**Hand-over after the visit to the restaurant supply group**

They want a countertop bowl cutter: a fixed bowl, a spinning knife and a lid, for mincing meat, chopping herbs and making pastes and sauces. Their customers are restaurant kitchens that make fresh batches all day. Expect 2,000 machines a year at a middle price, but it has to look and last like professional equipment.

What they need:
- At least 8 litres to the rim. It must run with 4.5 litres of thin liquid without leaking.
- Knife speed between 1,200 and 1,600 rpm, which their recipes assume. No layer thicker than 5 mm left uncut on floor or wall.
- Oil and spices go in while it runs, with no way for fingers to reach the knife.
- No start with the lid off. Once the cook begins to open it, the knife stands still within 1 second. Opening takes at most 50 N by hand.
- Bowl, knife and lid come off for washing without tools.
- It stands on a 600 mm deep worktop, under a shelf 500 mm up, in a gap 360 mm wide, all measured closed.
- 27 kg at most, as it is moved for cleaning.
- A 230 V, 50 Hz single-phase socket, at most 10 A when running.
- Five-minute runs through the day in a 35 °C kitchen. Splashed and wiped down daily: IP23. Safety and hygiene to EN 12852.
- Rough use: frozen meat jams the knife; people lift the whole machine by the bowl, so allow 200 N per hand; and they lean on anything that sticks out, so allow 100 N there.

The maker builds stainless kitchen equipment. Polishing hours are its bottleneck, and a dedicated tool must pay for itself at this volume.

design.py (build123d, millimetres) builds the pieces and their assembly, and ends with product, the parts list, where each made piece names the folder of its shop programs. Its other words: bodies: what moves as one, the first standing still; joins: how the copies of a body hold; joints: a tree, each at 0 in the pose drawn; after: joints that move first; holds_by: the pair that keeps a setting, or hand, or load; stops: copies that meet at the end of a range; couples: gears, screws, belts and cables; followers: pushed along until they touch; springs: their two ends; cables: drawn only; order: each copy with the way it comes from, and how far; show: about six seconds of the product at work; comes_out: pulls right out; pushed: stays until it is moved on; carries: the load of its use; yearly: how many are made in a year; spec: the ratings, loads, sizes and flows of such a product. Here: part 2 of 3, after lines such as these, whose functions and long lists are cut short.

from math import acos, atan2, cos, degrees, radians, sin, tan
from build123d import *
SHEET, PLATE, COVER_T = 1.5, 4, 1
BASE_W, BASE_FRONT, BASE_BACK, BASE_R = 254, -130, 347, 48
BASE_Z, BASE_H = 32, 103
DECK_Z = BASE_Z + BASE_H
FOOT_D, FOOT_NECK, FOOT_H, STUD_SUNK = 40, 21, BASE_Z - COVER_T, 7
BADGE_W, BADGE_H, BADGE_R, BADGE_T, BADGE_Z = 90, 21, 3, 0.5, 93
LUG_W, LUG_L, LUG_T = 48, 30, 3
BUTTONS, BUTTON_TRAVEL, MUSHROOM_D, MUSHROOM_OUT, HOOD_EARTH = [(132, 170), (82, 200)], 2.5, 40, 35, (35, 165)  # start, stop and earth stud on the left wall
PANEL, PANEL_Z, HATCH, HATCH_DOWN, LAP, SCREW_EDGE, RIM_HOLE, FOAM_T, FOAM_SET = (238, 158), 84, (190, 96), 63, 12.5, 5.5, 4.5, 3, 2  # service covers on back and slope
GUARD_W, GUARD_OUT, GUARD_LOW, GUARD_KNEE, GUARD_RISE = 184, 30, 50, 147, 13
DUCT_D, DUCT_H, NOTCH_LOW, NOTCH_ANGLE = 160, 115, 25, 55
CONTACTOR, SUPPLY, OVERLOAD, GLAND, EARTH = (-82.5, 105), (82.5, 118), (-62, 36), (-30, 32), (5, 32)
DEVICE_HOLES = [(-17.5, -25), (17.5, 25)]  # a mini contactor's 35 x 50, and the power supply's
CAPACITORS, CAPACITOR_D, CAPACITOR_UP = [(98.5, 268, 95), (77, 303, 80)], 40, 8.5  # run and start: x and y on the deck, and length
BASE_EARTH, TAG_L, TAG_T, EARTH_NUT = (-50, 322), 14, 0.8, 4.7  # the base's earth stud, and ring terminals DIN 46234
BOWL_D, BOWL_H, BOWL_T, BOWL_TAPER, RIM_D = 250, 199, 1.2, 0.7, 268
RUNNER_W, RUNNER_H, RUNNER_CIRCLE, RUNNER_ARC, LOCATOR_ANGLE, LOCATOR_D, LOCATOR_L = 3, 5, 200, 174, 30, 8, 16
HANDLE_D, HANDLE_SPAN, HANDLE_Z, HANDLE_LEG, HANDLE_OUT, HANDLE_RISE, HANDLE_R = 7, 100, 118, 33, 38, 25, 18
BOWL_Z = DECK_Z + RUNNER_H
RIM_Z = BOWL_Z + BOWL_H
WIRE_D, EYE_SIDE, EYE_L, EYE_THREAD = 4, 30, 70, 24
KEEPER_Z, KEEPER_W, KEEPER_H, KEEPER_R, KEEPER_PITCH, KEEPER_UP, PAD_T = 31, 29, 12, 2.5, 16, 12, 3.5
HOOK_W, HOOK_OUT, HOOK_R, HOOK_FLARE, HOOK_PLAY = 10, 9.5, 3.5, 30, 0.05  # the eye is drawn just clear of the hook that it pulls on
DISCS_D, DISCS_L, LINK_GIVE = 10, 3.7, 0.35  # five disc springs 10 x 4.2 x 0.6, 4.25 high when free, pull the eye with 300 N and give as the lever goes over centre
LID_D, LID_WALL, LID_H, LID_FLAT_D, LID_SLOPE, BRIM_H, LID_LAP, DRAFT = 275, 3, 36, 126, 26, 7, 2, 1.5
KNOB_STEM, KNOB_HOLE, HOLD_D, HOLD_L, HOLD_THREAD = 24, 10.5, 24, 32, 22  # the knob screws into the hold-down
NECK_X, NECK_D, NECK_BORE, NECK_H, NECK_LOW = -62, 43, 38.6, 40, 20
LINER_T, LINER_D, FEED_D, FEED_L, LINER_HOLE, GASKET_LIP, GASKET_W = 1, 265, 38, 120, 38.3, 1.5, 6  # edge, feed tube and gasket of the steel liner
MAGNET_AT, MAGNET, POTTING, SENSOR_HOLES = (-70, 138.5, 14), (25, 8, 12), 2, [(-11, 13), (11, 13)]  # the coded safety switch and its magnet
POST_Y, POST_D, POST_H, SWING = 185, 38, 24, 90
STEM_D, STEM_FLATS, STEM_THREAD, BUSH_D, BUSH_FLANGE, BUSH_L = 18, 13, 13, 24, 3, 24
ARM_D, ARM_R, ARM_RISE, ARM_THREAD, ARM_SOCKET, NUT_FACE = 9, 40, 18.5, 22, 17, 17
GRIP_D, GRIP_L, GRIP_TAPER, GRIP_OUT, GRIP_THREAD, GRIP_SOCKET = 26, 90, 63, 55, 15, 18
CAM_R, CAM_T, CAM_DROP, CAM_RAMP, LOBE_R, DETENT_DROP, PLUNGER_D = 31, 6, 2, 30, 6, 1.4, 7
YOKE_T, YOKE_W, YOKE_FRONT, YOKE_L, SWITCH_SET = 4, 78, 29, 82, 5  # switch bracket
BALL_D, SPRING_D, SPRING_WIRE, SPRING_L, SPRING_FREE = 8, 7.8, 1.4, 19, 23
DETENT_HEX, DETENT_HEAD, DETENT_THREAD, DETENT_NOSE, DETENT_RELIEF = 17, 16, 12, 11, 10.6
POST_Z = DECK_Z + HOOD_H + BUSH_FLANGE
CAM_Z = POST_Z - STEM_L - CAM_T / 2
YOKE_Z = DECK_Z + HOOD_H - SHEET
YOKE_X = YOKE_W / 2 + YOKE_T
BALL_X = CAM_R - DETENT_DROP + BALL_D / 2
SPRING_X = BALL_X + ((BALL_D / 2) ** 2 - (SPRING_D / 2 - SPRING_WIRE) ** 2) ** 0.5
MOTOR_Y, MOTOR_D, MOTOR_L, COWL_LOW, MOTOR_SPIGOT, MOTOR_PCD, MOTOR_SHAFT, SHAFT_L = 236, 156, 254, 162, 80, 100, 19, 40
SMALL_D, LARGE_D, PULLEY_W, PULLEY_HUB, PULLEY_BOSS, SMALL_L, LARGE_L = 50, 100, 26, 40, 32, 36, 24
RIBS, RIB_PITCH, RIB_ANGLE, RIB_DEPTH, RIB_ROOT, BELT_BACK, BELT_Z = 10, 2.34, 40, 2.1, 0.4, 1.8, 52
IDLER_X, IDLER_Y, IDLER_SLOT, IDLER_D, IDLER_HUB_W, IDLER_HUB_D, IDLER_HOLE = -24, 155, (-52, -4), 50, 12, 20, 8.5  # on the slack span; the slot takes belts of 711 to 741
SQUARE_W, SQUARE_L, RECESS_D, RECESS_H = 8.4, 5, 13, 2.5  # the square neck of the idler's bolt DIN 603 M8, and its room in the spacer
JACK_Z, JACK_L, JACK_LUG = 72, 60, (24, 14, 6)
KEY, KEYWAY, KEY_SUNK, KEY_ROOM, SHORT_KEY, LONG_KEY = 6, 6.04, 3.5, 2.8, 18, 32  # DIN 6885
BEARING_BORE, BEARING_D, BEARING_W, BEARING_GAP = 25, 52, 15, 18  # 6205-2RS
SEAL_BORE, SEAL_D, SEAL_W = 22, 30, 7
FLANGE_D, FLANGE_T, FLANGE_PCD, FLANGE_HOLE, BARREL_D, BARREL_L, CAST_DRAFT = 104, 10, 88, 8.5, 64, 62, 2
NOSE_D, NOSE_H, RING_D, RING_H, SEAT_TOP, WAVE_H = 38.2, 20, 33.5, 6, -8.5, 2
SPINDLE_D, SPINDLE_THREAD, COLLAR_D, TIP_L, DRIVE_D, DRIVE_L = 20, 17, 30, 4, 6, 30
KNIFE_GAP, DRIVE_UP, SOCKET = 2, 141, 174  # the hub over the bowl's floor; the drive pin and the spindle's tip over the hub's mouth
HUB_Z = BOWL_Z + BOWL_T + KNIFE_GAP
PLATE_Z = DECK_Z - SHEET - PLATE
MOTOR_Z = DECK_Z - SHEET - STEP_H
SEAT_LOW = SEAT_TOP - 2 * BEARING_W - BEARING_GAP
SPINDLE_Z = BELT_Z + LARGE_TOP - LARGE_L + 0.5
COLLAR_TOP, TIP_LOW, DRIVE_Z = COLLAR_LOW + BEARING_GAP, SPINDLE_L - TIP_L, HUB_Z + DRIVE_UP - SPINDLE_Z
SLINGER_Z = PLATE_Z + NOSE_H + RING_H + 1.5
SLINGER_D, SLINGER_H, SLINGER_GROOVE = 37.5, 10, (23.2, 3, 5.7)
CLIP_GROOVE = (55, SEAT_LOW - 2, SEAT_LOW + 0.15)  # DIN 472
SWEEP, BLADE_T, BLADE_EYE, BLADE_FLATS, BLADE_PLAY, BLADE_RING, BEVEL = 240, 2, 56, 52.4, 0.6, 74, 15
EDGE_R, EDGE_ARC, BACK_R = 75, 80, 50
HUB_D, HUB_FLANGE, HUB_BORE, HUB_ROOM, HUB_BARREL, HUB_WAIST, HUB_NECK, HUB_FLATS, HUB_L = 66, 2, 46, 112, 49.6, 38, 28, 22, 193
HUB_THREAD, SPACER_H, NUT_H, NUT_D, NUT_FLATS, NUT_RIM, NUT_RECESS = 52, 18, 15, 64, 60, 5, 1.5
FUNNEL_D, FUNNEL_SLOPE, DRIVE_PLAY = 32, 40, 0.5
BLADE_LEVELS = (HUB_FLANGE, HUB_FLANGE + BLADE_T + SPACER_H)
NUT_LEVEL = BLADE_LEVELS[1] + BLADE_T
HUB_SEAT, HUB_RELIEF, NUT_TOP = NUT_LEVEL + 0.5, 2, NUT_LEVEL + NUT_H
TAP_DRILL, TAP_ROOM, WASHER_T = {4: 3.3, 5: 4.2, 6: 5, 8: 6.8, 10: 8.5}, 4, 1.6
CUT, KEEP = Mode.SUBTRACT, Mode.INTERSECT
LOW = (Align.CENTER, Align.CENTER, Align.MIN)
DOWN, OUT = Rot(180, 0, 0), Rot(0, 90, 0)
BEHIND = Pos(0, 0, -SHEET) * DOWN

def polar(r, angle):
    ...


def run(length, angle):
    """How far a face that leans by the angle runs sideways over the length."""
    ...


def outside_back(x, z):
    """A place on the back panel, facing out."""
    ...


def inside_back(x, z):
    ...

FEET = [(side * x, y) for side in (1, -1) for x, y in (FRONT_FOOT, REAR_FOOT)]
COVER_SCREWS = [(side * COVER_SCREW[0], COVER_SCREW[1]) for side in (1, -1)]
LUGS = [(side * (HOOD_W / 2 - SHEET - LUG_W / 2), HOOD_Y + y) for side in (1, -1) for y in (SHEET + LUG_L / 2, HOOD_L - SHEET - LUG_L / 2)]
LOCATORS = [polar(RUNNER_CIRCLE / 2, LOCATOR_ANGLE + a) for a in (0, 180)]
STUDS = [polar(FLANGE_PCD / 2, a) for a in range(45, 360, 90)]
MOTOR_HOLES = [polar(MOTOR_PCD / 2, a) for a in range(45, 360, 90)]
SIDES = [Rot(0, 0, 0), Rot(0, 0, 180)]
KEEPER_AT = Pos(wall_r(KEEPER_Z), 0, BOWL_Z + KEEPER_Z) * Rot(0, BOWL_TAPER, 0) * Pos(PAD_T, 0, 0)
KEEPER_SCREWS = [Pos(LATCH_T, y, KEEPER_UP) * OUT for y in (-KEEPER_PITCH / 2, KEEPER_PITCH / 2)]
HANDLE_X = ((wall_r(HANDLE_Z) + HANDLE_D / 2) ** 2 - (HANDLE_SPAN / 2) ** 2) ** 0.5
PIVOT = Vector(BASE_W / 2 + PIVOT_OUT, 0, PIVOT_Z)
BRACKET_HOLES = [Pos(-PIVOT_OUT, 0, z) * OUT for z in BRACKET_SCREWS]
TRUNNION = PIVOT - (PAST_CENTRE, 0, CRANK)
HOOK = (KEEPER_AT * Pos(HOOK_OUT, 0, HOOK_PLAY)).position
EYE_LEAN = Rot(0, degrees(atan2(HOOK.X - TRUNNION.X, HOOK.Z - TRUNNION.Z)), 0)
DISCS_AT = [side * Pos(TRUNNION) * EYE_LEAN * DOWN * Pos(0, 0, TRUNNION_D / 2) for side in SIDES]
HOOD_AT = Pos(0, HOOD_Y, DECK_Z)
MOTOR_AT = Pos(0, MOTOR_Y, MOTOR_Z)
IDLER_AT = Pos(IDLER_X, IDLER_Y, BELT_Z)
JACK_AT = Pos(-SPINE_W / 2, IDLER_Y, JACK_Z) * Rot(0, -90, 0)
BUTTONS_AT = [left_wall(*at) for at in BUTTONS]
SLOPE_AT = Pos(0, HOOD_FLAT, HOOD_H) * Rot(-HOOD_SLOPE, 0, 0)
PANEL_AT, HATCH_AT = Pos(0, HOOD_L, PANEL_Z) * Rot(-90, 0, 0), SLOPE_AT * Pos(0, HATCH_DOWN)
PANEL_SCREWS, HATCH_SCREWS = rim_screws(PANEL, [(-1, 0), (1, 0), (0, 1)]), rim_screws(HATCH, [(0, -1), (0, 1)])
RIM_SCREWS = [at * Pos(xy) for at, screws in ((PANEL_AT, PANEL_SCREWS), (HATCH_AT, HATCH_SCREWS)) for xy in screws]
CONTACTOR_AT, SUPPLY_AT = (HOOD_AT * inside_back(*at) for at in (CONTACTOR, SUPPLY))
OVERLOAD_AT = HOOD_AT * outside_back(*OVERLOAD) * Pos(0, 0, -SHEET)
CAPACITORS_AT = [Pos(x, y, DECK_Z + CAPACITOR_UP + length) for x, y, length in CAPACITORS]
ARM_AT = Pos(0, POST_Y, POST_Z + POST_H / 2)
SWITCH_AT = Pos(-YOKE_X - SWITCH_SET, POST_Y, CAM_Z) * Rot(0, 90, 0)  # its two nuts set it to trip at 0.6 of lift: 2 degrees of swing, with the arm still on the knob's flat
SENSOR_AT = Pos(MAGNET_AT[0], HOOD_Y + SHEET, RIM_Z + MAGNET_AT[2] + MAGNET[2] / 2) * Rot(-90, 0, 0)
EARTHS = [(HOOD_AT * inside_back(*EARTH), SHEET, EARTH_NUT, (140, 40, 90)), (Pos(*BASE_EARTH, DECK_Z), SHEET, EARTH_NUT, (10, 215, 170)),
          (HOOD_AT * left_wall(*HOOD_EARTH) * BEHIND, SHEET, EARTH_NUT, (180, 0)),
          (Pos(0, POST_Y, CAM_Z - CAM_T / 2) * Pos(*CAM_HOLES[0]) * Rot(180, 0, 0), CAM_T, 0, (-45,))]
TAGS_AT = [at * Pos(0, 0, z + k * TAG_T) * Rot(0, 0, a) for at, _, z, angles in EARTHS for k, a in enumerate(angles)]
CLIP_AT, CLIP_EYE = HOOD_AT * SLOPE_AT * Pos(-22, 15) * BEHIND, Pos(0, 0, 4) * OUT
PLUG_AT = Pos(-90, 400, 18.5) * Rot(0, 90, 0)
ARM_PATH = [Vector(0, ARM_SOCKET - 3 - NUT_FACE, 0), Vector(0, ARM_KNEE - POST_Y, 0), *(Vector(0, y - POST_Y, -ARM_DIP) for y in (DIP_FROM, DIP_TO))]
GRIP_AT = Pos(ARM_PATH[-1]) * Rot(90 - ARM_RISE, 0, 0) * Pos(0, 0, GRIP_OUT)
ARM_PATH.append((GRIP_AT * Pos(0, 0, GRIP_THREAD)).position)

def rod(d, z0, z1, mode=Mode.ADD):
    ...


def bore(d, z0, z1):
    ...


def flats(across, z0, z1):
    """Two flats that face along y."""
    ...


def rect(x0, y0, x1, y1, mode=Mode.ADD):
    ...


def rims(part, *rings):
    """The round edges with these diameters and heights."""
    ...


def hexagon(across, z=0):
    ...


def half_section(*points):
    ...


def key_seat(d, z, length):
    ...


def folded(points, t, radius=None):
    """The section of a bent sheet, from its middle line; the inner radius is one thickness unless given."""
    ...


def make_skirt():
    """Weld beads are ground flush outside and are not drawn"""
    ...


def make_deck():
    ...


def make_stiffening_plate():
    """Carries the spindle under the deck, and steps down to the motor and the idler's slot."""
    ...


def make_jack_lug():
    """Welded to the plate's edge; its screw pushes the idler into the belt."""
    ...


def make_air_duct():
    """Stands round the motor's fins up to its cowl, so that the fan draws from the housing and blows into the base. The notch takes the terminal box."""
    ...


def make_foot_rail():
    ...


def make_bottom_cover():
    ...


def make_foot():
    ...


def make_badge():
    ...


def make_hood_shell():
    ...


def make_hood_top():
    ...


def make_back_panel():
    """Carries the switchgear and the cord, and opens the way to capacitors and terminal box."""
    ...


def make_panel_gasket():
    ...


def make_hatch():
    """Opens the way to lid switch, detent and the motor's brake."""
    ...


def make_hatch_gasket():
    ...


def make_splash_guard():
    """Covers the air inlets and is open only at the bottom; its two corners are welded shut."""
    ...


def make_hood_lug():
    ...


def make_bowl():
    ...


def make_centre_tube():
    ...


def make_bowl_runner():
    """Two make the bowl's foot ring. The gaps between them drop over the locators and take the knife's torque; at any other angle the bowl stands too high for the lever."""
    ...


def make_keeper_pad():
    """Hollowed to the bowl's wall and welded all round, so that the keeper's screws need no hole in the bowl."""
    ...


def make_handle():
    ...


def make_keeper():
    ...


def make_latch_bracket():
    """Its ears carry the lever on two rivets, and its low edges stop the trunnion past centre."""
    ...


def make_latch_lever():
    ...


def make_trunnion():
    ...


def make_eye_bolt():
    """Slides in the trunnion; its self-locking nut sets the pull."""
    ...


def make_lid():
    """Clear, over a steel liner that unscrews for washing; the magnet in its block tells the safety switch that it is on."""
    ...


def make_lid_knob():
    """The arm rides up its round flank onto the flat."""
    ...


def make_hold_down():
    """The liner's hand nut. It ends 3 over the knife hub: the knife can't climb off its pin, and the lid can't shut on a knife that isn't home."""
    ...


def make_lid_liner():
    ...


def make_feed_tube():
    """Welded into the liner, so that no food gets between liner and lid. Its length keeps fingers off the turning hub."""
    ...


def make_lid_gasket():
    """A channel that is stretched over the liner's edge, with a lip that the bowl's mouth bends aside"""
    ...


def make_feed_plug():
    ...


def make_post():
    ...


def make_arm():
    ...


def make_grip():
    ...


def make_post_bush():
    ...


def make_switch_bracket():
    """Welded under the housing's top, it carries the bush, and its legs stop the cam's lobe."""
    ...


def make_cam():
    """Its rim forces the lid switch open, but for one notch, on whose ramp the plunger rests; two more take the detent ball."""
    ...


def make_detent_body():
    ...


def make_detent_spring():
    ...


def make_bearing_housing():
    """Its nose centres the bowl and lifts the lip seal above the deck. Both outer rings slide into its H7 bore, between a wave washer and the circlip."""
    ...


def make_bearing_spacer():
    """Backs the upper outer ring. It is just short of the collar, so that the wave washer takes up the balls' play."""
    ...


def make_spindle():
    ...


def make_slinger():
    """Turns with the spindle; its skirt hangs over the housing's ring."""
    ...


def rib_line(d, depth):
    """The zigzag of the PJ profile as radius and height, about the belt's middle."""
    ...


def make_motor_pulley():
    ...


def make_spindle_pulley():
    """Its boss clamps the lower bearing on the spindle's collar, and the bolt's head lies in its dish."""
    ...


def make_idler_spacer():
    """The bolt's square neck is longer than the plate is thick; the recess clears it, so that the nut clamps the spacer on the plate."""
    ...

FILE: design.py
# Knife
def blade_arcs():
    """Root and tip of the cutting edge, and the centre of its arc."""
    root, tip = polar(BLADE_RING / 2, 80), Vector(SWEEP / 2, 0)
    chord = tip - root
    return root, tip, (root + tip) / 2 + chord.normalized().rotate(Axis.Z, -90) * (EDGE_R**2 - chord.length**2 / 4) ** 0.5


def blade_eye():
    with BuildSketch() as s:
        Circle((BLADE_EYE + BLADE_PLAY) / 2)
        Rectangle(BLADE_RING, BLADE_FLATS + BLADE_PLAY, mode=KEEP)
    return s.sketch

def blade_outline():
    root, tip, _ = blade_arcs()
    heel, back = polar(SWEEP / 2 - 1, -3), polar(BLADE_RING / 2, -40)
    with BuildSketch() as s:
        with BuildLine():
            RadiusArc(root, tip, EDGE_R)
            Line(tip, heel)
            RadiusArc(back, heel, BACK_R)
            Line(back, root)
        make_face()
        Circle(BLADE_RING / 2)
        fillet(s.vertices().sort_by_distance((BLADE_RING / 2, -15))[0], 10)
        add(blade_eye(), mode=CUT)
    return s.sketch


def make_blade():
    """The bevel is on top, so that the food presses the knife down on the spindle."""
    _, tip, centre = blade_arcs()
    start = degrees(atan2((tip - centre).Y, (tip - centre).X)) - 20
    with BuildPart() as p:
        extrude(blade_outline(), BLADE_T)
        wedge = half_section((EDGE_R, 0), (EDGE_R + 1, 0), (EDGE_R + 1, BLADE_T), (EDGE_R - run(BLADE_T, 90 - BEVEL), BLADE_T))
        revolve(Pos(centre) * Rot(0, 0, start) * wedge, Axis(centre, (0, 0, 1)), EDGE_ARC + 20, mode=CUT)
    return p.part


def drive_funnel():
    """Four ramps between two sharp ridges: however the knife is put on, its weight turns it until the drive pin lies in the slot."""
    mouth = FUNNEL_D + 1
    rise = run(mouth / 2, FUNNEL_SLOPE)
    with BuildPart() as p:
        for side in (1, -1):
            with BuildSketch(Plane.YZ):
                Polygon((-mouth, HUB_ROOM - rise), (mouth, HUB_ROOM - rise), (0, HUB_ROOM + rise))
            extrude(amount=FUNNEL_D, dir=Vector(side * mouth / 2, 0, rise).normalized())
        with BuildSketch(Plane.YZ):
            SlotCenterPoint((0, HUB_ROOM), (0, DRIVE_UP + 1), DRIVE_D + DRIVE_PLAY)
        extrude(amount=FUNNEL_D, both=True)
        rod(FUNNEL_D, 0, HUB_L, KEEP)
    return p.part


def make_knife_hub():
    """Hangs over the centre tube like a bell, and rests on the spindle's tip. A spanner on the flats at its top holds it against the nut."""
    barrel, waist, neck = HUB_BARREL / 2, HUB_WAIST / 2, HUB_NECK / 2
    with BuildPart() as p:
        revolve(half_section((0, 0), (barrel, 0), (barrel, HUB_ROOM + 2), (waist, HUB_ROOM + 8), (waist, DRIVE_UP + 5), (neck, DRIVE_UP + 11), (neck, HUB_L), (0, HUB_L)))
        fillet(rims(p, (HUB_NECK, HUB_L), (HUB_NECK, DRIVE_UP + 11), (HUB_WAIST, HUB_ROOM + 8)), 2.5)
        flats(HUB_FLATS, SOCKET + 3, HUB_L)
        rod(HUB_D, 0, HUB_FLANGE)
        rod(BLADE_EYE, 0, HUB_SEAT)
        flats(BLADE_FLATS, HUB_FLANGE, HUB_SEAT)
        rod(HUB_THREAD, HUB_SEAT + HUB_RELIEF, NUT_TOP)
        chamfer(rims(p, (HUB_THREAD, NUT_TOP)), 0.7)
        bore(HUB_BORE, 0, HUB_ROOM)
        fillet(rims(p, (HUB_BORE, HUB_ROOM)), 1.5)
        add(drive_funnel(), mode=CUT)
        bore(SPINDLE_D, 0, SOCKET - 1)
        bore(SPINDLE_D - 0.2, 0, SOCKET)
    return p.part


def make_blade_spacer():
    """Its bore follows the hub's flats, and leaves no pocket for food."""
    with BuildPart() as p:
        rod(NUT_D, 0, SPACER_H)
        extrude(blade_eye(), SPACER_H, mode=CUT)
    return p.part


def make_knife_nut():
    with BuildPart() as p:
        rod(NUT_D, 0, NUT_H)
        chamfer(rims(p, (NUT_D, NUT_H)), 2)
        bore(HUB_THREAD, 0, NUT_H)
        bore(BLADE_EYE + 1, 0, NUT_RECESS)
        flats(NUT_FLATS, NUT_RIM, NUT_H)
    return p.part


# Standard parts
ACROSS_FLATS = {4: 7, 5: 8, 6: 10, 8: 13, 10: 16, 24: 36}


def ring(inside, outside, height):
    with BuildPart() as p:
        rod(outside, 0, height)
        bore(inside, 0, height)
    return p.part


def nut(d, height, across=None):
    with BuildPart() as p:
        extrude(hexagon(across or ACROSS_FLATS[d]), height)
        bore(d, 0, height)
    return p.part


def lock_nut(d):
    """ISO 10511, with a nylon insert."""
    metal, height = {4: (3.2, 5), 5: (4.7, 6.2), 6: (5.2, 7), 8: (6.8, 9.2)}[d]
    return nut(d, metal) + ring(d, 0.9 * ACROSS_FLATS[d], height)


def hex_bolt(d, length):
    with BuildPart() as p:
        extrude(hexagon(ACROSS_FLATS[d]), {5: 3.5, 6: 4, 8: 5.3}[d])
        rod(d, -length, 0)
    return p.part


def cap_screw(d, length):
    with BuildPart() as p:
        rod(1.5 * d + 1, 0, d)
        rod(d, -length, 0)
        extrude(hexagon(d - 1, d / 2), d, mode=CUT)
    return p.part


def pan_screw(length):
    """ISO 7045 M4."""
    with BuildPart() as p:
        rod(8, 0, 3.1)
        fillet(rims(p, (8, 3.1)), 1.5)
        rod(4, -length, 0)
        with Locations((0, 0, 3.1)), Locations(Rot(0, 0, 0), Rot(0, 0, 90)):
            Box(4, 1, 3, mode=CUT)
    return p.part


def make_earth_terminal():
    with BuildPart() as p:
        with BuildSketch():
            Circle(5)
            rect(0, -2, TAG_L, 2)
        extrude(amount=TAG_T)
        bore(5.3, 0, TAG_T)
    return p.part


def pin(d, z0, z1, edge):
    with BuildPart() as p:
        rod(d, z0, z1)
        chamfer(p.edges().filter_by(GeomType.CIRCLE), edge)
    return p.part


def rivet(grip):
    with BuildPart() as p:
        with BuildSketch(Plane.XZ):
            with BuildLine():
                Polyline((3.5, 0), (2, 0), (2, -grip), (3.5, -grip))
                TangentArc((0, 2.4), (3.5, 0), tangent=(1, 0))
                TangentArc((0, -grip - 2.4), (3.5, -grip), tangent=(1, 0))
                Line((0, 2.4), (0, -grip - 2.4))
            make_face()
        revolve()
    return p.part


def parallel_key(d, length):
    with BuildPart() as p:
        extrude(key_seat(d, 0, length), KEY)
    return p.part


def weld_stud(d, length):
    with BuildPart() as p:
        rod(d, -length, 0)
        rod(d + 1.5, -1, 0)
    return p.part


def make_idler_bolt():
    with BuildPart() as p:
        rod(20, 0, 4.5)
        fillet(rims(p, (20, 4.5)), 4)
        rod(8, -45, 0)
        with Locations(DOWN):
            Box(SQUARE_W, SQUARE_W, SQUARE_L, align=LOW)
    return p.part


def make_idler():
    with BuildPart() as p:
        rod(IDLER_D, -PULLEY_W / 2, PULLEY_W / 2)
        with Locations(Pos(), DOWN):
            bore(IDLER_D - 8, IDLER_HUB_W / 2, PULLEY_W)
            bore(IDLER_HUB_D + 2.2, 0, PULLEY_W)
    return p.part


def make_wave_washer():
    """Drawn 0.2 into the bearing that it presses."""
    t, r = 0.5, BEARING_D / 2
    crest, trough = WAVE_H - t / 2, t / 2 - 0.2
    with BuildPart() as p:
        with BuildSketch(Plane.XZ):
            add(folded([(-r, crest), (-16, trough), (0, crest), (16, trough), (r, crest)], t, 5))
        extrude(amount=r, both=True)
        rod(BEARING_D - 1, -1, WAVE_H, KEEP)
        bore(42, -1, WAVE_H)
    return p.part


def make_circlip():
    with BuildPart() as p:
        add(ring(46, CLIP_GROOVE[0], 2))
        with Locations((BEARING_D / 2, 0)):
            Box(20, 14, 2, align=LOW, mode=CUT)
    return p.part


def make_lip_seal():
    r, lip = SEAL_D / 2, SEAL_BORE / 2
    with BuildPart() as p:
        revolve(half_section((lip + 0.8, 0), (r, 0), (r, SEAL_W), (r - 1.2, SEAL_W), (r - 1.2, 1.5), (lip + 1.8, 1.5), (lip + 1.2, 6), (lip - 0.2, 5)))
    return p.part


def make_belt():
    """Round both pulleys, and with its back round the idler."""
    wheels = [(Vector(), LARGE_D / 2), (Vector(0, MOTOR_Y), SMALL_D / 2), (Vector(IDLER_X, IDLER_Y), -IDLER_D / 2 - BELT_BACK)]
    spans, r, z = [], LARGE_D / 2, RIBS * RIB_PITCH / 2
    for (a, ra), (b, rb) in zip(wheels, wheels[1:] + wheels[:1]):
        side = (b - a).normalized().rotate(Axis.Z, -degrees(acos((ra - rb) / (b - a).length)))
        spans.append((a + side * ra, b + side * rb))
    section = half_section((r, -z), *rib_line(LARGE_D, RIB_DEPTH - 0.5), (r, z), (r + BELT_BACK, z), (r + BELT_BACK, -z))
    with BuildPart() as p:
        with BuildLine():
            for (a, b), (c, _) in zip(spans, spans[1:] + spans[:1]):
                Line(a, b)
                TangentArc(b, c, tangent=b - a)
        sweep(Plane((0, 0, 0), x_dir=spans[0][0]) * section)
    return p.part

# Electric parts, and the tips of their terminals
MOTOR_TERMINALS = [*(Pos(-102, y, COWL_LOW + 4) for y in (26, 16, 6, -16, -26)), *(Pos(-90, 39, COWL_LOW - z) * Rot(-90, 0, 0) for z in (32, 40, 48, 70))]
UPPER_TERMINALS = [Pos(x, 19.5, 37) * Rot(-90, 0, 0) for x in range(18, -19, -9)]
LOWER_TERMINALS = [Pos(x, -19.5, 37) * Rot(90, 0, 0) for x in range(18, -19, -9)]

SUPPLY_TERMINALS = [Pos(x, -19.5, 11) * Rot(90, 0, 0) for x in (-8, -1, 11, 18)]
OVERLOAD_TERMINALS = [Pos(0, y, -38) * Rot(180, 0, 0) for y in (-8, 8)]
CAPACITOR_TERMINALS = [Pos(x, 0, 4) for x in (6, -6)]
BUTTON_TERMINALS = [Pos(x, 0, -38) * Rot(180, 0, 0) for x in (-5, 5)]
SWITCH_TERMINALS = [Pos(0, y, -28) * Rot(180, 0, 0) for y in (20, -5)]
SENSOR_TERMINALS = [Pos(-22, y, 7) * Rot(0, -90, 0) for y in (4.5, 0, -4.5)]


def terminals(places):
    with Locations(places):
        rod(3.5, -5, 0)


def mounting_holes(places):
    with Locations(places):
        bore(4.5, 0, 4)
        bore(6, 0, 1.2)


def make_motor():
    """Without current, springs press its brake on the iron fan: 4 N m stop rotor and knife (0.0025 kg m2 at 293 rad/s) in 0.2 s, or 0.4 s with the brake's delay."""
    with BuildPart() as p:
        rod(MOTOR_D, 22, MOTOR_L)
        fillet(rims(p, (MOTOR_D, MOTOR_L)), 25)
        with Locations((0, 0, 22)), PolarLocations(MOTOR_D / 2, 24):
            Box(24, 12, COWL_LOW - 22, align=LOW, mode=CUT)
        bore(100, MOTOR_L - 2, MOTOR_L)
        rod(120, 0, 22)
        rod(MOTOR_SPIGOT, -3, 0)
        with Locations((-85, 0, COWL_LOW - 80)):
            Box(50, 70, 80, align=LOW)
        terminals(MOTOR_TERMINALS)
        with Locations(MOTOR_HOLES):
            bore(6, 0, 14)
        bore(MOTOR_SHAFT + 1.1, -3, 60)
    return p.part


def make_motor_shaft():
    with BuildPart() as p:
        rod(MOTOR_SHAFT, -SHAFT_L, 0)
        rod(MOTOR_SHAFT + 1, 0, 60)
        extrude(key_seat(MOTOR_SHAFT, -SHAFT_L / 2, LONG_KEY), KEY, mode=CUT)
    return p.part


def device(depth, tips):
    """The contactor, or the power supply."""
    with BuildPart() as p:
        Box(45, 58, 4, align=LOW)
        Box(45, 32, depth, align=LOW)
        mounting_holes(DEVICE_HOLES)
        terminals(tips)
    return p.part


def make_overload():
    with BuildPart() as p:
        with Locations((0, 0, -34)):
            Box(16, 28, 34, align=LOW)
        rod(10, 0, 8)
        rod(6, 8, 12)
        terminals(OVERLOAD_TERMINALS)
    return p.part


def capacitor(length):
    with BuildPart() as p:
        rod(CAPACITOR_D, -length, 0)
        rod(8, -length - 12, -length)
        terminals(CAPACITOR_TERMINALS)
    return p.part


def make_button_body():
    with BuildPart() as p:
        rod(22, -34, 0)
        rod(29, 0, 6)
        chamfer(rims(p, (29, 6)), 1.5)
        bore(18.2, -6, 6)
        terminals(BUTTON_TERMINALS)
    return p.part


def make_stop_button():
    with BuildPart() as p:
        rod(18, BUTTON_TRAVEL - 6, MUSHROOM_OUT)
        rod(MUSHROOM_D, MUSHROOM_OUT - 14, MUSHROOM_OUT)
        fillet(rims(p, (MUSHROOM_D, MUSHROOM_OUT)), 7)
    return p.part


def make_lid_switch():
    with BuildPart() as p:
        with Locations((0, 5, -24)):
            Box(17.5, 49, 24, align=LOW)
        rod(12, 0, 13)
        bore(PLUNGER_D + 0.1, -8, 13)
        terminals(SWITCH_TERMINALS)
    return p.part


def make_switch_plunger():
    tip = YOKE_X + SWITCH_SET - CAM_R + CAM_DROP - PLUNGER_D / 2
    with BuildPart() as p:
        rod(PLUNGER_D, -5, tip)
        with Locations((0, 0, tip)):
            Sphere(PLUNGER_D / 2)
    return p.part


def make_safety_switch():
    with BuildPart() as p:
        Box(36, 14, 12, align=LOW)
        with Locations((0, 13)):
            Box(36, 12, 4, align=LOW)
        mounting_holes(SENSOR_HOLES)
        terminals(SENSOR_TERMINALS)
    return p.part


def make_cable_clip():
    with BuildPart() as p:
        Box(19, 19, 1.5, align=LOW)
        Box(8, 7, 7, align=LOW)
        with Locations(CLIP_EYE):
            bore(2.5, -4, 4)
    return p.part


def make_gland():
    with BuildPart() as p:
        rod(16, -8, 5.5)
        extrude(hexagon(19), 3.5)
        rod(21, 5.5, 25)
        fillet(rims(p, (21, 25)), 4)
        bore(8, -8, 25)
    return p.part


def make_mains_plug():
    with BuildPart() as p:
        revolve(half_section((0, 0), (0, -55), (18.5, -55), (18.5, -35), (7, -15), (6, 0)))
        with Locations((0, -9.5), (0, 9.5)):
            rod(4.8, -74, -55)
    return p.part


if __name__ == "__main__":
    rail, foot, lug, runner, pad, handle, blade = make_foot_rail(), make_foot(), make_hood_lug(), make_bowl_runner(), make_keeper_pad(), make_handle(), make_blade()
    keeper, bracket, latch, trunnion, eye = make_keeper(), make_latch_bracket(), make_latch_lever(), make_trunnion(), make_eye_bolt()
    button, washer, large_lock_washer, weld_nut = make_button_body(), ring(6.4, 12, WASHER_T), ring(8.1, 14.8, 2), nut(8, 6.5, 14)
    lock_washer, hood_screws, under_cam = ring(6.1, 11.8, WASHER_T), [Pos(x, y, DECK_Z - SHEET) * DOWN for x, y in LUGS], Pos(0, POST_Y, CAM_Z - CAM_T / 2) * DOWN
    bearings = [Pos(0, 0, PLATE_Z + z) for z in (SEAT_LOW, SEAT_TOP - BEARING_W)]
    motor_bolts = [MOTOR_AT * Pos(at.X, at.Y, -PLATE) * DOWN for at in MOTOR_HOLES]
    flange_nuts = [Pos(at.X, at.Y, PLATE_Z - FLANGE_T) * DOWN for at in STUDS]
    device_studs = [at * Pos(xy) for at, holes in ((CONTACTOR_AT, DEVICE_HOLES), (SUPPLY_AT, DEVICE_HOLES), (SENSOR_AT, SENSOR_HOLES)) for xy in holes]
    squeezed = Pos(0, 0, (FOAM_SET - FOAM_T) / 2)
    start_at, stop_at = (HOOD_AT * at for at in BUTTONS_AT)
    assembly = Compound(children=[
        Pos(0, 0, DECK_Z) * make_deck(),  # Deck-1
        Pos(0, 0, BASE_Z) * make_skirt(),  # Skirt-1
        Pos(0, 0, PLATE_Z) * make_stiffening_plate(),  # Stiffening plate-1
        Pos(0, 0, BASE_Z) * rail,  # Foot rail-1
        Pos(0, 0, BASE_Z + PLATE) * Rot(0, 180, 0) * rail,  # Foot rail-2
        *[Pos(x, y, BASE_Z + PLATE) * weld_nut for x, y in FEET],  # Foot nut
        *[Pos(at.X, at.Y, PLATE_Z) * weld_stud(6, 20) for at in STUDS],  # Weld stud
        *[Pos(at.X, at.Y, BOWL_Z - 0.5 - LOCATOR_L) * pin(LOCATOR_D, 0, LOCATOR_L, 0.8) for at in LOCATORS],  # Locator
        JACK_AT * make_jack_lug(),  # Jack lug-1
        Pos(0, MOTOR_Y, DECK_Z) * make_air_duct(),  # Air duct-1
        Pos(0, 0, FOOT_H) * make_bottom_cover(),  # Bottom cover-1
        *[Pos(x, y, FOOT_H) * DOWN * pan_screw(6) for x, y in COVER_SCREWS],  # Cover screw
        *[Pos(x, y, 0) * foot for x, y in FEET],  # Foot
        *[Pos(x, y, FOOT_H - STUD_SUNK) * DOWN * hex_bolt(8, 20) for x, y in FEET],  # Foot stud
        Pos(0, BASE_FRONT, BADGE_Z) * Rot(90, 0, 0) * make_badge(),  # Badge-1
        Pos(0, 0, PLATE_Z) * make_bearing_housing(),  # Bearing housing-1
        Pos(0, 0, PLATE_Z + PLATE / 2) * Torus(21.5, 2.5),  # Deck O-ring-1
        *[at * washer for at in flange_nuts],  # Flange washer
        *[at * Pos(0, 0, WASHER_T) * lock_nut(6) for at in flange_nuts],  # Flange nut
        *[at * ring(BEARING_BORE, 33.6, BEARING_W) for at in bearings],  # Bearing inner
        *[at * ring(33.8, BEARING_D, BEARING_W) for at in bearings],  # Bearing outer
        bearings[0] * Pos(0, 0, BEARING_W) * make_bearing_spacer(),  # Bearing spacer-1
        Pos(0, 0, PLATE_Z + CLIP_GROOVE[1]) * make_circlip(),  # Circlip-1
        Pos(0, 0, PLATE_Z + SEAT_TOP) * make_wave_washer(),  # Wave washer-1
        Pos(0, 0, PLATE_Z + NOSE_H + RING_H - SEAL_W) * make_lip_seal(),  # Lip seal-1
        Pos(0, 0, SPINDLE_Z) * make_spindle(),  # Spindle-1
        Pos(-DRIVE_L / 2, 0, SPINDLE_Z + DRIVE_Z) * OUT * pin(DRIVE_D, 0, DRIVE_L, 0.6),  # Drive pin-1
        Pos(0, 0, SLINGER_Z) * make_slinger(),  # Slinger-1
        Pos(0, 0, SLINGER_Z + sum(SLINGER_GROOVE[1:]) / 2) * Torus(10.75, 1),  # Slinger O-ring-1
        Pos(0, 0, SPINDLE_Z + LARGE_L / 2) * parallel_key(SPINDLE_D, SHORT_KEY),  # Spindle key-1
        Pos(0, 0, BELT_Z) * make_spindle_pulley(),  # Spindle pulley-1
        Pos(0, 0, SPINDLE_Z - 0.5) * DOWN * ring(8.4, 24, 2),  # Pulley washer-1
        Pos(0, 0, SPINDLE_Z - 2.5) * DOWN * large_lock_washer,  # Pulley lock washer-1
        Pos(0, 0, SPINDLE_Z - 4.5) * DOWN * hex_bolt(8, 16),  # Pulley bolt-1
        MOTOR_AT * make_motor(),  # Motor-1
        MOTOR_AT * make_motor_shaft(),  # Motor shaft-1
        *[at * lock_washer for at in motor_bolts],  # Motor lock washer
        *[at * Pos(0, 0, WASHER_T) * hex_bolt(6, 16) for at in motor_bolts],  # Motor screw
        MOTOR_AT * Pos(0, 0, -SHAFT_L / 2) * parallel_key(MOTOR_SHAFT, LONG_KEY),  # Motor key-1
        Pos(0, MOTOR_Y, BELT_Z) * make_motor_pulley(),  # Motor pulley-1
        Pos(MOTOR_SHAFT / 2 - KEY_SUNK + KEY + 8, MOTOR_Y, BELT_Z + SMALL_L / 2) * OUT * pin(5, -8, 0, 0.5),  # Set screw-1
        Pos(0, 0, BELT_Z) * make_belt(),  # Belt-1
        IDLER_AT * make_idler(),  # Idler-1
        IDLER_AT * Pos(0, 0, -IDLER_HUB_W / 2) * ring(8.1, IDLER_HUB_D + 2, IDLER_HUB_W),  # Idler hub-1
        IDLER_AT * Pos(0, 0, IDLER_HUB_W / 2) * make_idler_spacer(),  # Idler spacer-1
        Pos(IDLER_X, IDLER_Y, MOTOR_Z) * make_idler_bolt(),  # Idler bolt-1
        IDLER_AT * DOWN * Pos(0, 0, IDLER_HUB_W / 2) * lock_nut(8),  # Idler nut-1
        Pos(IDLER_X - IDLER_HUB_D / 2 - JACK_L, IDLER_Y, JACK_Z) * OUT * DOWN * pin(6, -JACK_L, 0, 0.6),  # Jack screw-1
        JACK_AT * Pos(0, 0, JACK_LUG[2]) * nut(6, 5.2),  # Jack nut-1
        HOOD_AT * make_hood_shell(),  # Hood shell-1
        HOOD_AT * make_hood_top(),  # Hood top-1
        HOOD_AT * PANEL_AT * Pos(0, 0, FOAM_SET) * make_back_panel(),  # Back panel-1
        HOOD_AT * PANEL_AT * squeezed * make_panel_gasket(),  # Panel gasket-1
        HOOD_AT * outside_back(0, GUARD_KNEE) * make_splash_guard(),  # Splash guard-1
        HOOD_AT * HATCH_AT * Pos(0, 0, FOAM_SET) * make_hatch(),  # Hatch-1
        HOOD_AT * HATCH_AT * squeezed * make_hatch_gasket(),  # Hatch gasket-1
        *[HOOD_AT * at * BEHIND * nut(4, 3.5, 9) for at in RIM_SCREWS],  # Rim nut
        *[HOOD_AT * at * Pos(0, 0, FOAM_SET + SHEET) * pan_screw(10) for at in RIM_SCREWS],  # Rim screw
        *[Pos(x, y, DECK_Z) * lug for x, y in LUGS],  # Hood lug
        *[Pos(x, y, DECK_Z + LUG_T) * nut(6, 5, 11) for x, y in LUGS],  # Hood nut
        *[at * lock_washer for at in hood_screws],  # Hood lock washer
        *[at * Pos(0, 0, WASHER_T) * cap_screw(6, 12) for at in hood_screws],  # Hood screw
        Pos(0, POST_Y, POST_Z - BUSH_FLANGE) * make_post_bush(),  # Post bush-1
        Pos(0, POST_Y, YOKE_Z) * make_switch_bracket(),  # Switch bracket-1
        Pos(0, POST_Y, YOKE_Z - YOKE_T) * DOWN * nut(24, 12),  # Bush nut-1
        Pos(0, POST_Y, POST_Z) * make_post(),  # Post-1
        ARM_AT * make_arm(),  # Arm-1
        ARM_AT * Pos(0, -NUT_FACE, 0) * Rot(90, 0, 0) * nut(10, 5),  # Arm nut-1
        ARM_AT * GRIP_AT * make_grip(),  # Grip-1
        Pos(0, POST_Y, CAM_Z - CAM_T / 2) * make_cam(),  # Cam-1
        under_cam * ring(6.4, 18, WASHER_T),  # Cam washer-1
        under_cam * Pos(0, 0, WASHER_T) * lock_washer,  # Cam lock washer-1
        under_cam * Pos(0, 0, 2 * WASHER_T) * hex_bolt(6, 12),  # Cam bolt-1
        Pos(YOKE_X, POST_Y, CAM_Z) * OUT * make_detent_body(),  # Detent body-1
        Pos(YOKE_W / 2, POST_Y, CAM_Z) * OUT * DOWN * nut(DETENT_THREAD, 4, 14),  # Detent nut-1
        Pos(SPRING_X, POST_Y, CAM_Z) * OUT * make_detent_spring(),  # Detent spring-1
        Pos(BALL_X, POST_Y, CAM_Z) * OUT * Sphere(BALL_D / 2),  # Detent ball-1
        SWITCH_AT * make_lid_switch(),  # Lid switch-1
        SWITCH_AT * make_switch_plunger(),  # Switch plunger-1
        *[SWITCH_AT * Pos(0, 0, SWITCH_SET + z) * nut(12, 2, 14) for z in (-2, YOKE_T)],  # Switch nut
        SENSOR_AT * make_safety_switch(),  # Safety switch-1
        CLIP_AT * make_cable_clip(),  # Cable clip-1
        start_at * button,  # Start switch-1
        start_at * pin(18, BUTTON_TRAVEL - 6, 6, 1),  # Start button-1
        stop_at * button,  # Stop switch-1
        stop_at * make_stop_button(),  # Stop button-1
        *[at * BEHIND * nut(22, 4, 26) for at in (start_at, stop_at)],  # Button nut
        CONTACTOR_AT * device(49, UPPER_TERMINALS + LOWER_TERMINALS),  # Contactor-1
        SUPPLY_AT * device(23, SUPPLY_TERMINALS),  # Power supply-1
        *[at * DOWN * weld_stud(4, 10) for at in device_studs],  # Device stud
        *[at * Pos(0, 0, 4) * lock_nut(4) for at in device_studs],  # Device nut
        OVERLOAD_AT * make_overload(),  # Overload-1
        HOOD_AT * outside_back(*OVERLOAD) * nut(10, 3, 14),  # Panel nut-1
        CAPACITORS_AT[0] * capacitor(CAPACITORS[0][2]),  # Capacitor-1
        CAPACITORS_AT[1] * capacitor(CAPACITORS[1][2]),  # Start capacitor-1
        *[Pos(x, y, DECK_Z) * weld_nut for x, y, _ in CAPACITORS],  # Capacitor nut
        *[Pos(x, y, DECK_Z + CAPACITOR_UP) * DOWN * large_lock_washer for x, y, _ in CAPACITORS],  # Capacitor lock washer
        HOOD_AT * outside_back(*GLAND) * make_gland(),  # Gland-1
        HOOD_AT * inside_back(*GLAND) * nut(16, 5, 20),  # Gland nut-1

        *[at * Pos(0, 0, -wall) * DOWN * hex_bolt(5, 16) for at, wall, _, _ in EARTHS],  # Earth stud
        *[at * nut(5, EARTH_NUT) for at, *_ in EARTHS[:3]],  # Earth nut
        *[at * make_earth_terminal() for at in TAGS_AT],  # Earth terminal
        *[at * Pos(0, 0, z + len(angles) * TAG_T) * lock_nut(5) for at, _, z, angles in EARTHS],  # Earth lock nut
        PLUG_AT * make_mains_plug(),  # Mains plug-1
        Pos(0, 0, BOWL_Z) * make_bowl(),  # Bowl-1
        Pos(0, 0, BOWL_Z) * make_centre_tube(),  # Centre tube-1
        *[side * Pos(0, 0, DECK_Z + RUNNER_H / 2) * Rot(0, 0, LOCATOR_ANGLE + 90 - RUNNER_ARC / 2) * runner for side in SIDES],  # Bowl runner
        *[side * Pos(HANDLE_X, 0, BOWL_Z + HANDLE_Z) * Rot(0, BOWL_TAPER, 0) * handle for side in SIDES],  # Handle
        *[side * KEEPER_AT * keeper for side in SIDES],  # Keeper
        *[side * KEEPER_AT * Pos(0, 0, KEEPER_UP) * Rot(0, -90, 90) * pad for side in SIDES],  # Keeper pad
        *[side * KEEPER_AT * at * pan_screw(5) for side in SIDES for at in KEEPER_SCREWS],  # Keeper screw
        *[side * Pos(PIVOT) * bracket for side in SIDES],  # Latch bracket
        *[side * Pos(PIVOT) * at * BEHIND * cap_screw(4, 6) for side in SIDES for at in BRACKET_HOLES],  # Latch screw
        *[side * Pos(PIVOT) * latch for side in SIDES],  # Latch lever
        *[side * Pos(TRUNNION) * EYE_LEAN * Rot(90, 0, 0) * trunnion for side in SIDES],  # Trunnion
        *[side * Pos(HOOK) * EYE_LEAN * eye for side in SIDES],  # Eye bolt
        *[at * ring(WIRE_D + 0.2, DISCS_D, DISCS_L) for at in DISCS_AT],  # Latch spring
        *[at * Pos(0, 0, DISCS_L) * lock_nut(4) for at in DISCS_AT],  # Eye nut
        Pos(0, 0, HUB_Z) * make_knife_hub(),  # Knife hub-1
        *[side * Pos(0, 0, HUB_Z + z) * blade for side, z in zip(SIDES, BLADE_LEVELS)],  # Blade
        Pos(0, 0, HUB_Z + HUB_FLANGE + BLADE_T) * make_blade_spacer(),  # Blade spacer-1
        Pos(0, 0, HUB_Z + NUT_LEVEL) * make_knife_nut(),  # Knife nut-1
        Pos(0, 0, RIM_Z) * make_lid(),  # Lid-1
        Pos(0, 0, RIM_Z) * make_lid_liner(),  # Lid liner-1
        Pos(0, 0, RIM_Z) * make_lid_gasket(),  # Lid gasket-1
        Pos(NECK_X, 0, RIM_Z + NECK_H - FEED_L) * make_feed_tube(),  # Feed tube-1
        Pos(0, 0, RIM_Z + LID_H) * make_lid_knob(),  # Lid knob-1
        Pos(0, 0, RIM_Z + LID_H - LID_WALL - LINER_T) * DOWN * make_hold_down(),  # Hold down-1
        Pos(0, 0, RIM_Z) * Pos(MAGNET_AT) * Box(*MAGNET, align=LOW),  # Magnet-1
        Pos(NECK_X, 0, RIM_Z + NECK_H) * make_feed_plug(),  # Feed plug-1
    ])


# Wiring. The contactor breaks both poles of the motor, and feeds the brake by its third. Its coil runs on 24 V from an isolated supply whose minus is earthed,
# so that an earth fault drops it: safety switch, lid switch, stop, the winding's thermostat and start lie in series on the plus side, and contact 13-14 holds it.
def ends(place, tips):
    return [place * tip for tip in tips]


def way(place, sign, body="frame"):
    return [body, place.position, place.z_axis.direction * sign]


def lead(colour, start, end, *via, d=2.5):
    points = [start.position, *map(Vector, via), end.position]
    between = [["frame", b, ((b - a).normalized() + (c - b).normalized()).normalized()] for a, b, c in zip(points, points[1:], points[2:])]
    return {"d": d, "finish": colour + " plastic", "through": [way(start, 1), *between, way(end, -1)]}


def lever_lead(start, end, *via):
    """Through the clip, and up to the lever from below, clear of the cam."""
    cable = lead("green", start, CLIP_AT * CLIP_EYE * DOWN, *via)
    cable["through"] += [way(Pos(0, 0, -4) * end * Pos(0, 0, 9), -1, "lever"), way(end, -1, "lever")]
    return cable


def low_loop(k):
    """Slack under the contactor, so that the back panel draws out with its leads on; then on past the terminal box."""
    return [(-112 + 3 * k, 322, 190), (-114 + 3 * k, 303, 152), (-115, 284 - 3 * k, 195), (-115, 262 - 4 * k, 245)]


def high_loop(k):
    """The same for the motor's leads, over the terminal box."""
    return [(-72 - 7 * k, 292, 282), (-85 - 4 * k, 225, 292), (-90 - 4 * k, 208, 276), (-96, 240 - 6 * k, 266)]


def round_duct(k):
    """Behind the duct, and lower than the air inlets."""
    return [polar(DUCT_D / 2 + 6, a) + (0, MOTOR_Y, 206 - 4 * k) for a in (135, 112, 90, 68)]


def along_panel(k):
    return [(x, 338, 208 - 3 * k) for x in (55, 5, -45)]


U1, U2, BRAKE, T2, T1, COMMON, C_RUN, C_START, MOTOR_PE = ends(MOTOR_AT, MOTOR_TERMINALS)
K1, K3, K5, K13, A2 = ends(CONTACTOR_AT, LOWER_TERMINALS)
K2, K4, K6, K14, A1 = ends(CONTACTOR_AT, UPPER_TERMINALS)
SUPPLY_L, SUPPLY_N, MINUS, PLUS = ends(SUPPLY_AT, SUPPLY_TERMINALS)
TRIP = ends(OVERLOAD_AT, OVERLOAD_TERMINALS)
RUN_CAP, START_CAP = (ends(at, CAPACITOR_TERMINALS) for at in CAPACITORS_AT)
START, STOP = (ends(HOOD_AT * at, BUTTON_TERMINALS) for at in BUTTONS_AT)
GUARD, SENSOR = ends(SWITCH_AT, SWITCH_TERMINALS), ends(SENSOR_AT, SENSOR_TERMINALS)
CORD_END = HOOD_AT * inside_back(*GLAND) * Pos(0, 0, 8)
LIVE, NEUTRAL, PE = (CORD_END * Pos(polar(1.8, a)) for a in (0, 120, 240))
TAG = [at * Pos(TAG_L, 0, TAG_T / 2) * Rot(0, 90, 0) for at in TAGS_AT]
UP, UNDER, LEFT, RIGHT, BACK, FRONT = (0, 0, 1), (0, 0, -1), (-1, 0, 0), (1, 0, 0), (0, 1, 0), (0, -1, 0)


def copies(name, count):
    return [f"{name}-{k + 1}" for k in range(count)]


def pair(name, k):
    return copies(name, 2 * k)[-2:]


def latched(lever, eye):
    return {**OVER_CENTRE, "latch 1": lever, "latch 2": lever, "eye 1": eye, "eye 2": eye}


def made(material, finish, *names, **more):
    return {n: {"folder": n.lower().replace(" ", "_"), "material": material, "finish": finish, **more} for n in names}


def bought(name, finish="stainless steel", **more):
    return {"bought": name, "finish": finish, **more}


def thread(male, d, pitch, z0, z1, at=Pos()):
    return {"male": male, "d": d, "pitch": pitch, "from": (at * Pos(0, 0, z0)).position, "to": (at * Pos(0, 0, z1)).position}


def put(names, source=None, travel=40, **more):
    return {"put": [names] if isinstance(names, str) else names, **({"from": source, "travel": travel} if source else {}), **more}


def group(name, *steps):
    return {"group": name, "steps": list(steps)}


def by_hatch(name, *moves):
    return put(name, path=[*moves, (0, 200, 0)])


def latch_steps(k, s):
    return [group(f"latch {k}", put([f"{name}-{k}" for name in ("Latch bracket", "Latch lever", "Trunnion", "Eye bolt", "Latch spring")]), put(f"Eye nut-{k}", path=[(0, 0, -6.5), (s * 20, 0, 0)])),
            put(f"@latch {k}", path=[(s * run(10, HOOK_FLARE), 0, 11), (s * 40, 0, 0)]), put(pair("Latch screw", k), path=[(-s * 40, 0, 0), (0, 0, -100)])]


S304, S420, STAINLESS, ACETAL = "stainless steel 304", "stainless steel 420", "stainless steel", "acetal (POM)"
MOTOR = ("single-phase brake motor IEC 80 B14, 230 V 1.5 kW 2800 rpm, fan cooled, capacitor start and run (starts with 1.7 x its rated torque), "
         "with start relay, winding thermostat and spring-applied brake 4 Nm")
LID_SWITCH = "plunger limit switch M12, 250 V 5 A, positive-break contact"
STOP_SWITCH = "mushroom push-button switch 22 mm IP65 250 V 5 A, break contact"
IDLER = "flat belt idler 50 x 26 on a sealed ball bearing, bore 8"
LATCH = "adjustable spring-loaded toggle latch with triangular eye M4, stainless, holds 600 N"
SLOPE = SLOPE_AT.z_axis.direction
LATCHES = [(1, 1), (2, -1)]
RIM_NUTS, RIM_BOLTS, ON_BACK = copies("Rim nut", len(RIM_SCREWS)), copies("Rim screw", len(RIM_SCREWS)), len(PANEL_SCREWS)
OVER_CENTRE = {"link 1": LINK_GIVE, "link 2": LINK_GIVE}
LID_OFF = {"lever": SWING, "lid": 240}

product = {
    "name": "Bowl cutter, 9 litres",
    "yearly": 2000,
    "pieces": {
        **made(S304, STAINLESS, "Deck", "Skirt", "Stiffening plate", "Foot rail", "Bottom cover", "Hood shell", "Hood top", "Hood lug", "Switch bracket", "Detent spring",
               "Jack lug", "Idler spacer", "Air duct", "Back panel", "Splash guard", "Hatch", "Bowl", "Centre tube", "Bowl runner", "Keeper pad", "Handle", "Blade spacer", "Lid liner", "Feed tube"),
        **made(S304, STAINLESS, "Post", threads=[thread(False, 10, 1.5, NUT_FACE - ARM_SOCKET, NUT_FACE, Pos(0, 0, POST_H / 2) * Rot(90, 0, 0))]),
        **made("stainless spring steel 301", STAINLESS, "Arm", threads=[thread(True, 10, 1.5, 0, ARM_THREAD, Pos(ARM_PATH[0]) * Rot(90, 0, 0)), thread(True, 10, 1.5, 0, GRIP_THREAD, GRIP_AT)]),
        **made(S304, STAINLESS, "Grip", threads=[thread(False, 10, 1.5, 0, GRIP_SOCKET)]),  # thread locker holds it on the arm's rolled thread
        **made(S304, STAINLESS, "Detent body", threads=[thread(True, DETENT_THREAD, 1, -1, -DETENT_NOSE)]),
        **made(S304, STAINLESS, "Knife hub", threads=[thread(True, HUB_THREAD, 1.5, HUB_SEAT + HUB_RELIEF, NUT_TOP)]),
        **made(S304, "chrome", "Knife nut", threads=[thread(False, HUB_THREAD, 1.5, NUT_RECESS, NUT_H)]),  # hard chromed, so that it doesn't gall on the hub
        **made(S420, STAINLESS, "Spindle", "Blade", "Cam"),
        **made("aluminium A356", "aluminium", "Bearing housing"),
        **made("aluminium 6061-T6", "aluminium", "Spindle pulley", "Motor pulley", "Bearing spacer"),
        **made(ACETAL, "white plastic", "Slinger", "Feed plug"),
        **made(ACETAL, "white plastic", "Lid knob", threads=[thread(True, 10, 1.5, -LID_WALL, -KNOB_STEM)]),
        **made(ACETAL, "white plastic", "Hold down", threads=[thread(False, 10, 1.5, 0, HOLD_THREAD)]),
        **made("foam", "black rubber", "Panel gasket", "Hatch gasket"),
        **made("phosphor bronze", "bronze", "Post bush"),
        **made("copolyester", "clear", "Lid"),
        **made("silicone", "light grey rubber", "Lid gasket"),
        **made("rubber NBR", "black rubber", "Foot"),
        **made("PET", "black plastic", "Badge"),
        "Weld stud": bought("weld stud ISO 13918 M6x20", material=S304, threads=[thread(True, 6, 1, -1, -20)]),
        "Device stud": bought("weld stud ISO 13918 M4x10", material=S304, threads=[thread(True, 4, 0.7, -1, -10)]),
        "Device nut": bought("ISO10511 M4"),
        "Locator": bought("ISO2338 8x16", material=S304),
        "Drive pin": bought("ISO2338 6x30", material=S304),
        "Cover screw": bought("ISO7045 M4x6"),
        "Foot stud": bought("ISO4017 M8x20"),
        "Deck O-ring": bought("ORING 38x5", "black rubber", material="rubber NBR"),
        "Flange washer": bought("ISO7089 M6"),
        "Flange nut": bought("ISO7040 M6"),
        "Bearing inner": bought("BEARING 6205", "steel"),
        "Bearing outer": bought("BEARING 6205", "steel"),
        "Circlip": bought("circlip DIN 472 52x2", "blackened steel", material="spring steel", flexible=True),
        "Wave washer": bought("wave spring washer 42x51x0.5 for ball bearings, 3.5 high when free", "blackened steel", material="spring steel", flexible=True),
        "Lip seal": bought("rotary lip seal 22x30x7", "black rubber", material="rubber NBR"),
        "Slinger O-ring": bought("ORING 19.5x2", "black rubber", material="rubber NBR"),
        "Spindle key": bought("parallel key DIN 6885 A 6x6x18", "steel", material="steel C45"),
        "Pulley washer": bought("large washer ISO 7093 M8", material=S304),
        "Pulley bolt": bought("ISO4017 M8x16"),
        "Motor": bought(MOTOR, "grey paint", material="aluminium A380", grams=11800, threads=[thread(False, 6, 1, 0, 14, Pos(at)) for at in MOTOR_HOLES]),
        "Motor shaft": bought(MOTOR, "steel", material="steel C45", grams=240),
        "Motor screw": bought("ISO4017 M6x16"),
        "Motor key": bought("parallel key DIN 6885 A 6x6x32", "steel", material="steel C45"),
        "Set screw": bought("ISO4026 M5x8"),
        "Belt": bought("ribbed belt 10 PJ 723", "black rubber", material="rubber CR"),
        "Idler": bought(IDLER, "black plastic", material="PA6-GF30"),
        "Idler hub": bought(IDLER, "steel", material="bearing steel 100Cr6"),
        "Idler bolt": bought("square-neck bolt DIN 603 M8x45", material=S304, threads=[thread(True, 8, 1.25, -23, -45)]),
        "Idler nut": bought("ISO7040 M8"),
        "Jack screw": bought("long socket set screw DIN 913 M6x60", material=S304, threads=[thread(True, 6, 1, 0, -JACK_L)]),
        "Jack nut": bought("ISO4032 M6"),
        **{name: bought("weld nut DIN 929 M8", material=S304, threads=[thread(False, 8, 1.25, 0, 6.5)]) for name in ("Foot nut", "Capacitor nut")},
        "Rim nut": bought("weld nut DIN 929 M4", material=S304, threads=[thread(False, 4, 0.7, 0, 3.5)]),
        "Rim screw": bought("ISO7045 M4x10"),
        "Hood nut": bought("weld nut DIN 929 M6", material=S304, threads=[thread(False, 6, 1, 0, 5)]),
        "Hood screw": bought("ISO4762 M6x12"),
        **{f"{name} lock washer": bought(f"spring lock washer DIN 127 M{d}", material="stainless spring steel 301") for name, d in (("Motor", 6), ("Hood", 6), ("Cam", 6), ("Pulley", 8), ("Capacitor", 8))},
        "Bush nut": bought("thin nut DIN 439 M24x1.5", material=S304, threads=[thread(False, 24, 1.5, 0, 12)]),
        "Arm nut": bought("ISO4035 M10"),
        "Cam washer": bought("large washer ISO 7093 M6", material=S304),
        "Cam bolt": bought("ISO4017 M6x12"),
        "Detent ball": bought("BALL 8"),
        "Detent nut": bought("lock nut M12x1", material=S304, threads=[thread(False, DETENT_THREAD, 1, 0, 4)]),
        "Lid switch": bought(LID_SWITCH, "black plastic", material="PBT-GF30 V0", threads=[thread(True, 12, 1, 0, 13)]),
        "Switch plunger": bought(LID_SWITCH, material=S304),
        "Switch nut": bought("panel nut M12x1", material=S304, threads=[thread(False, 12, 1, 0, 2)]),
        "Safety switch": bought("coded magnetic safety switch ISO 14119, 24 V 0.5 A, self-monitoring, range 15 mm", "black plastic", material="PBT-GF30 V0"),
        "Start switch": bought("push-button switch 22 mm IP65 250 V 5 A, make contact", material="PBT-GF30 V0", threads=[thread(True, 22, 1, 0, -14)]),
        "Start button": bought("push-button switch 22 mm IP65 250 V 5 A, make contact", "green plastic", material="PBT-GF30 V0"),
        "Stop switch": bought(STOP_SWITCH, material="PBT-GF30 V0", threads=[thread(True, 22, 1, 0, -14)]),
        "Stop button": bought(STOP_SWITCH, "red plastic", material="PBT-GF30 V0"),
        "Button nut": bought("panel nut M22x1", material=S304, threads=[thread(False, 22, 1, 0, 4)]),
        "Contactor": bought("mini contactor 12 A AC-3, coil 24 V DC 3 W with suppressor, and make auxiliary contact", "light grey plastic", material="PA6-GF30 V0", grams=180),
        "Power supply": bought("potted power supply 230 V to 24 V DC 10 W, isolated, fused and short-circuit proof", "black plastic", material="PBT-GF30 V0", grams=70),
        "Overload": bought("thermal overload circuit breaker 250 V 9 A, push to reset", "black plastic", material="PBT-GF30 V0", threads=[thread(True, 10, 1, 0, 8)]),
        "Panel nut": bought("panel nut M10x1", material=S304, threads=[thread(False, 10, 1, 0, 3)]),
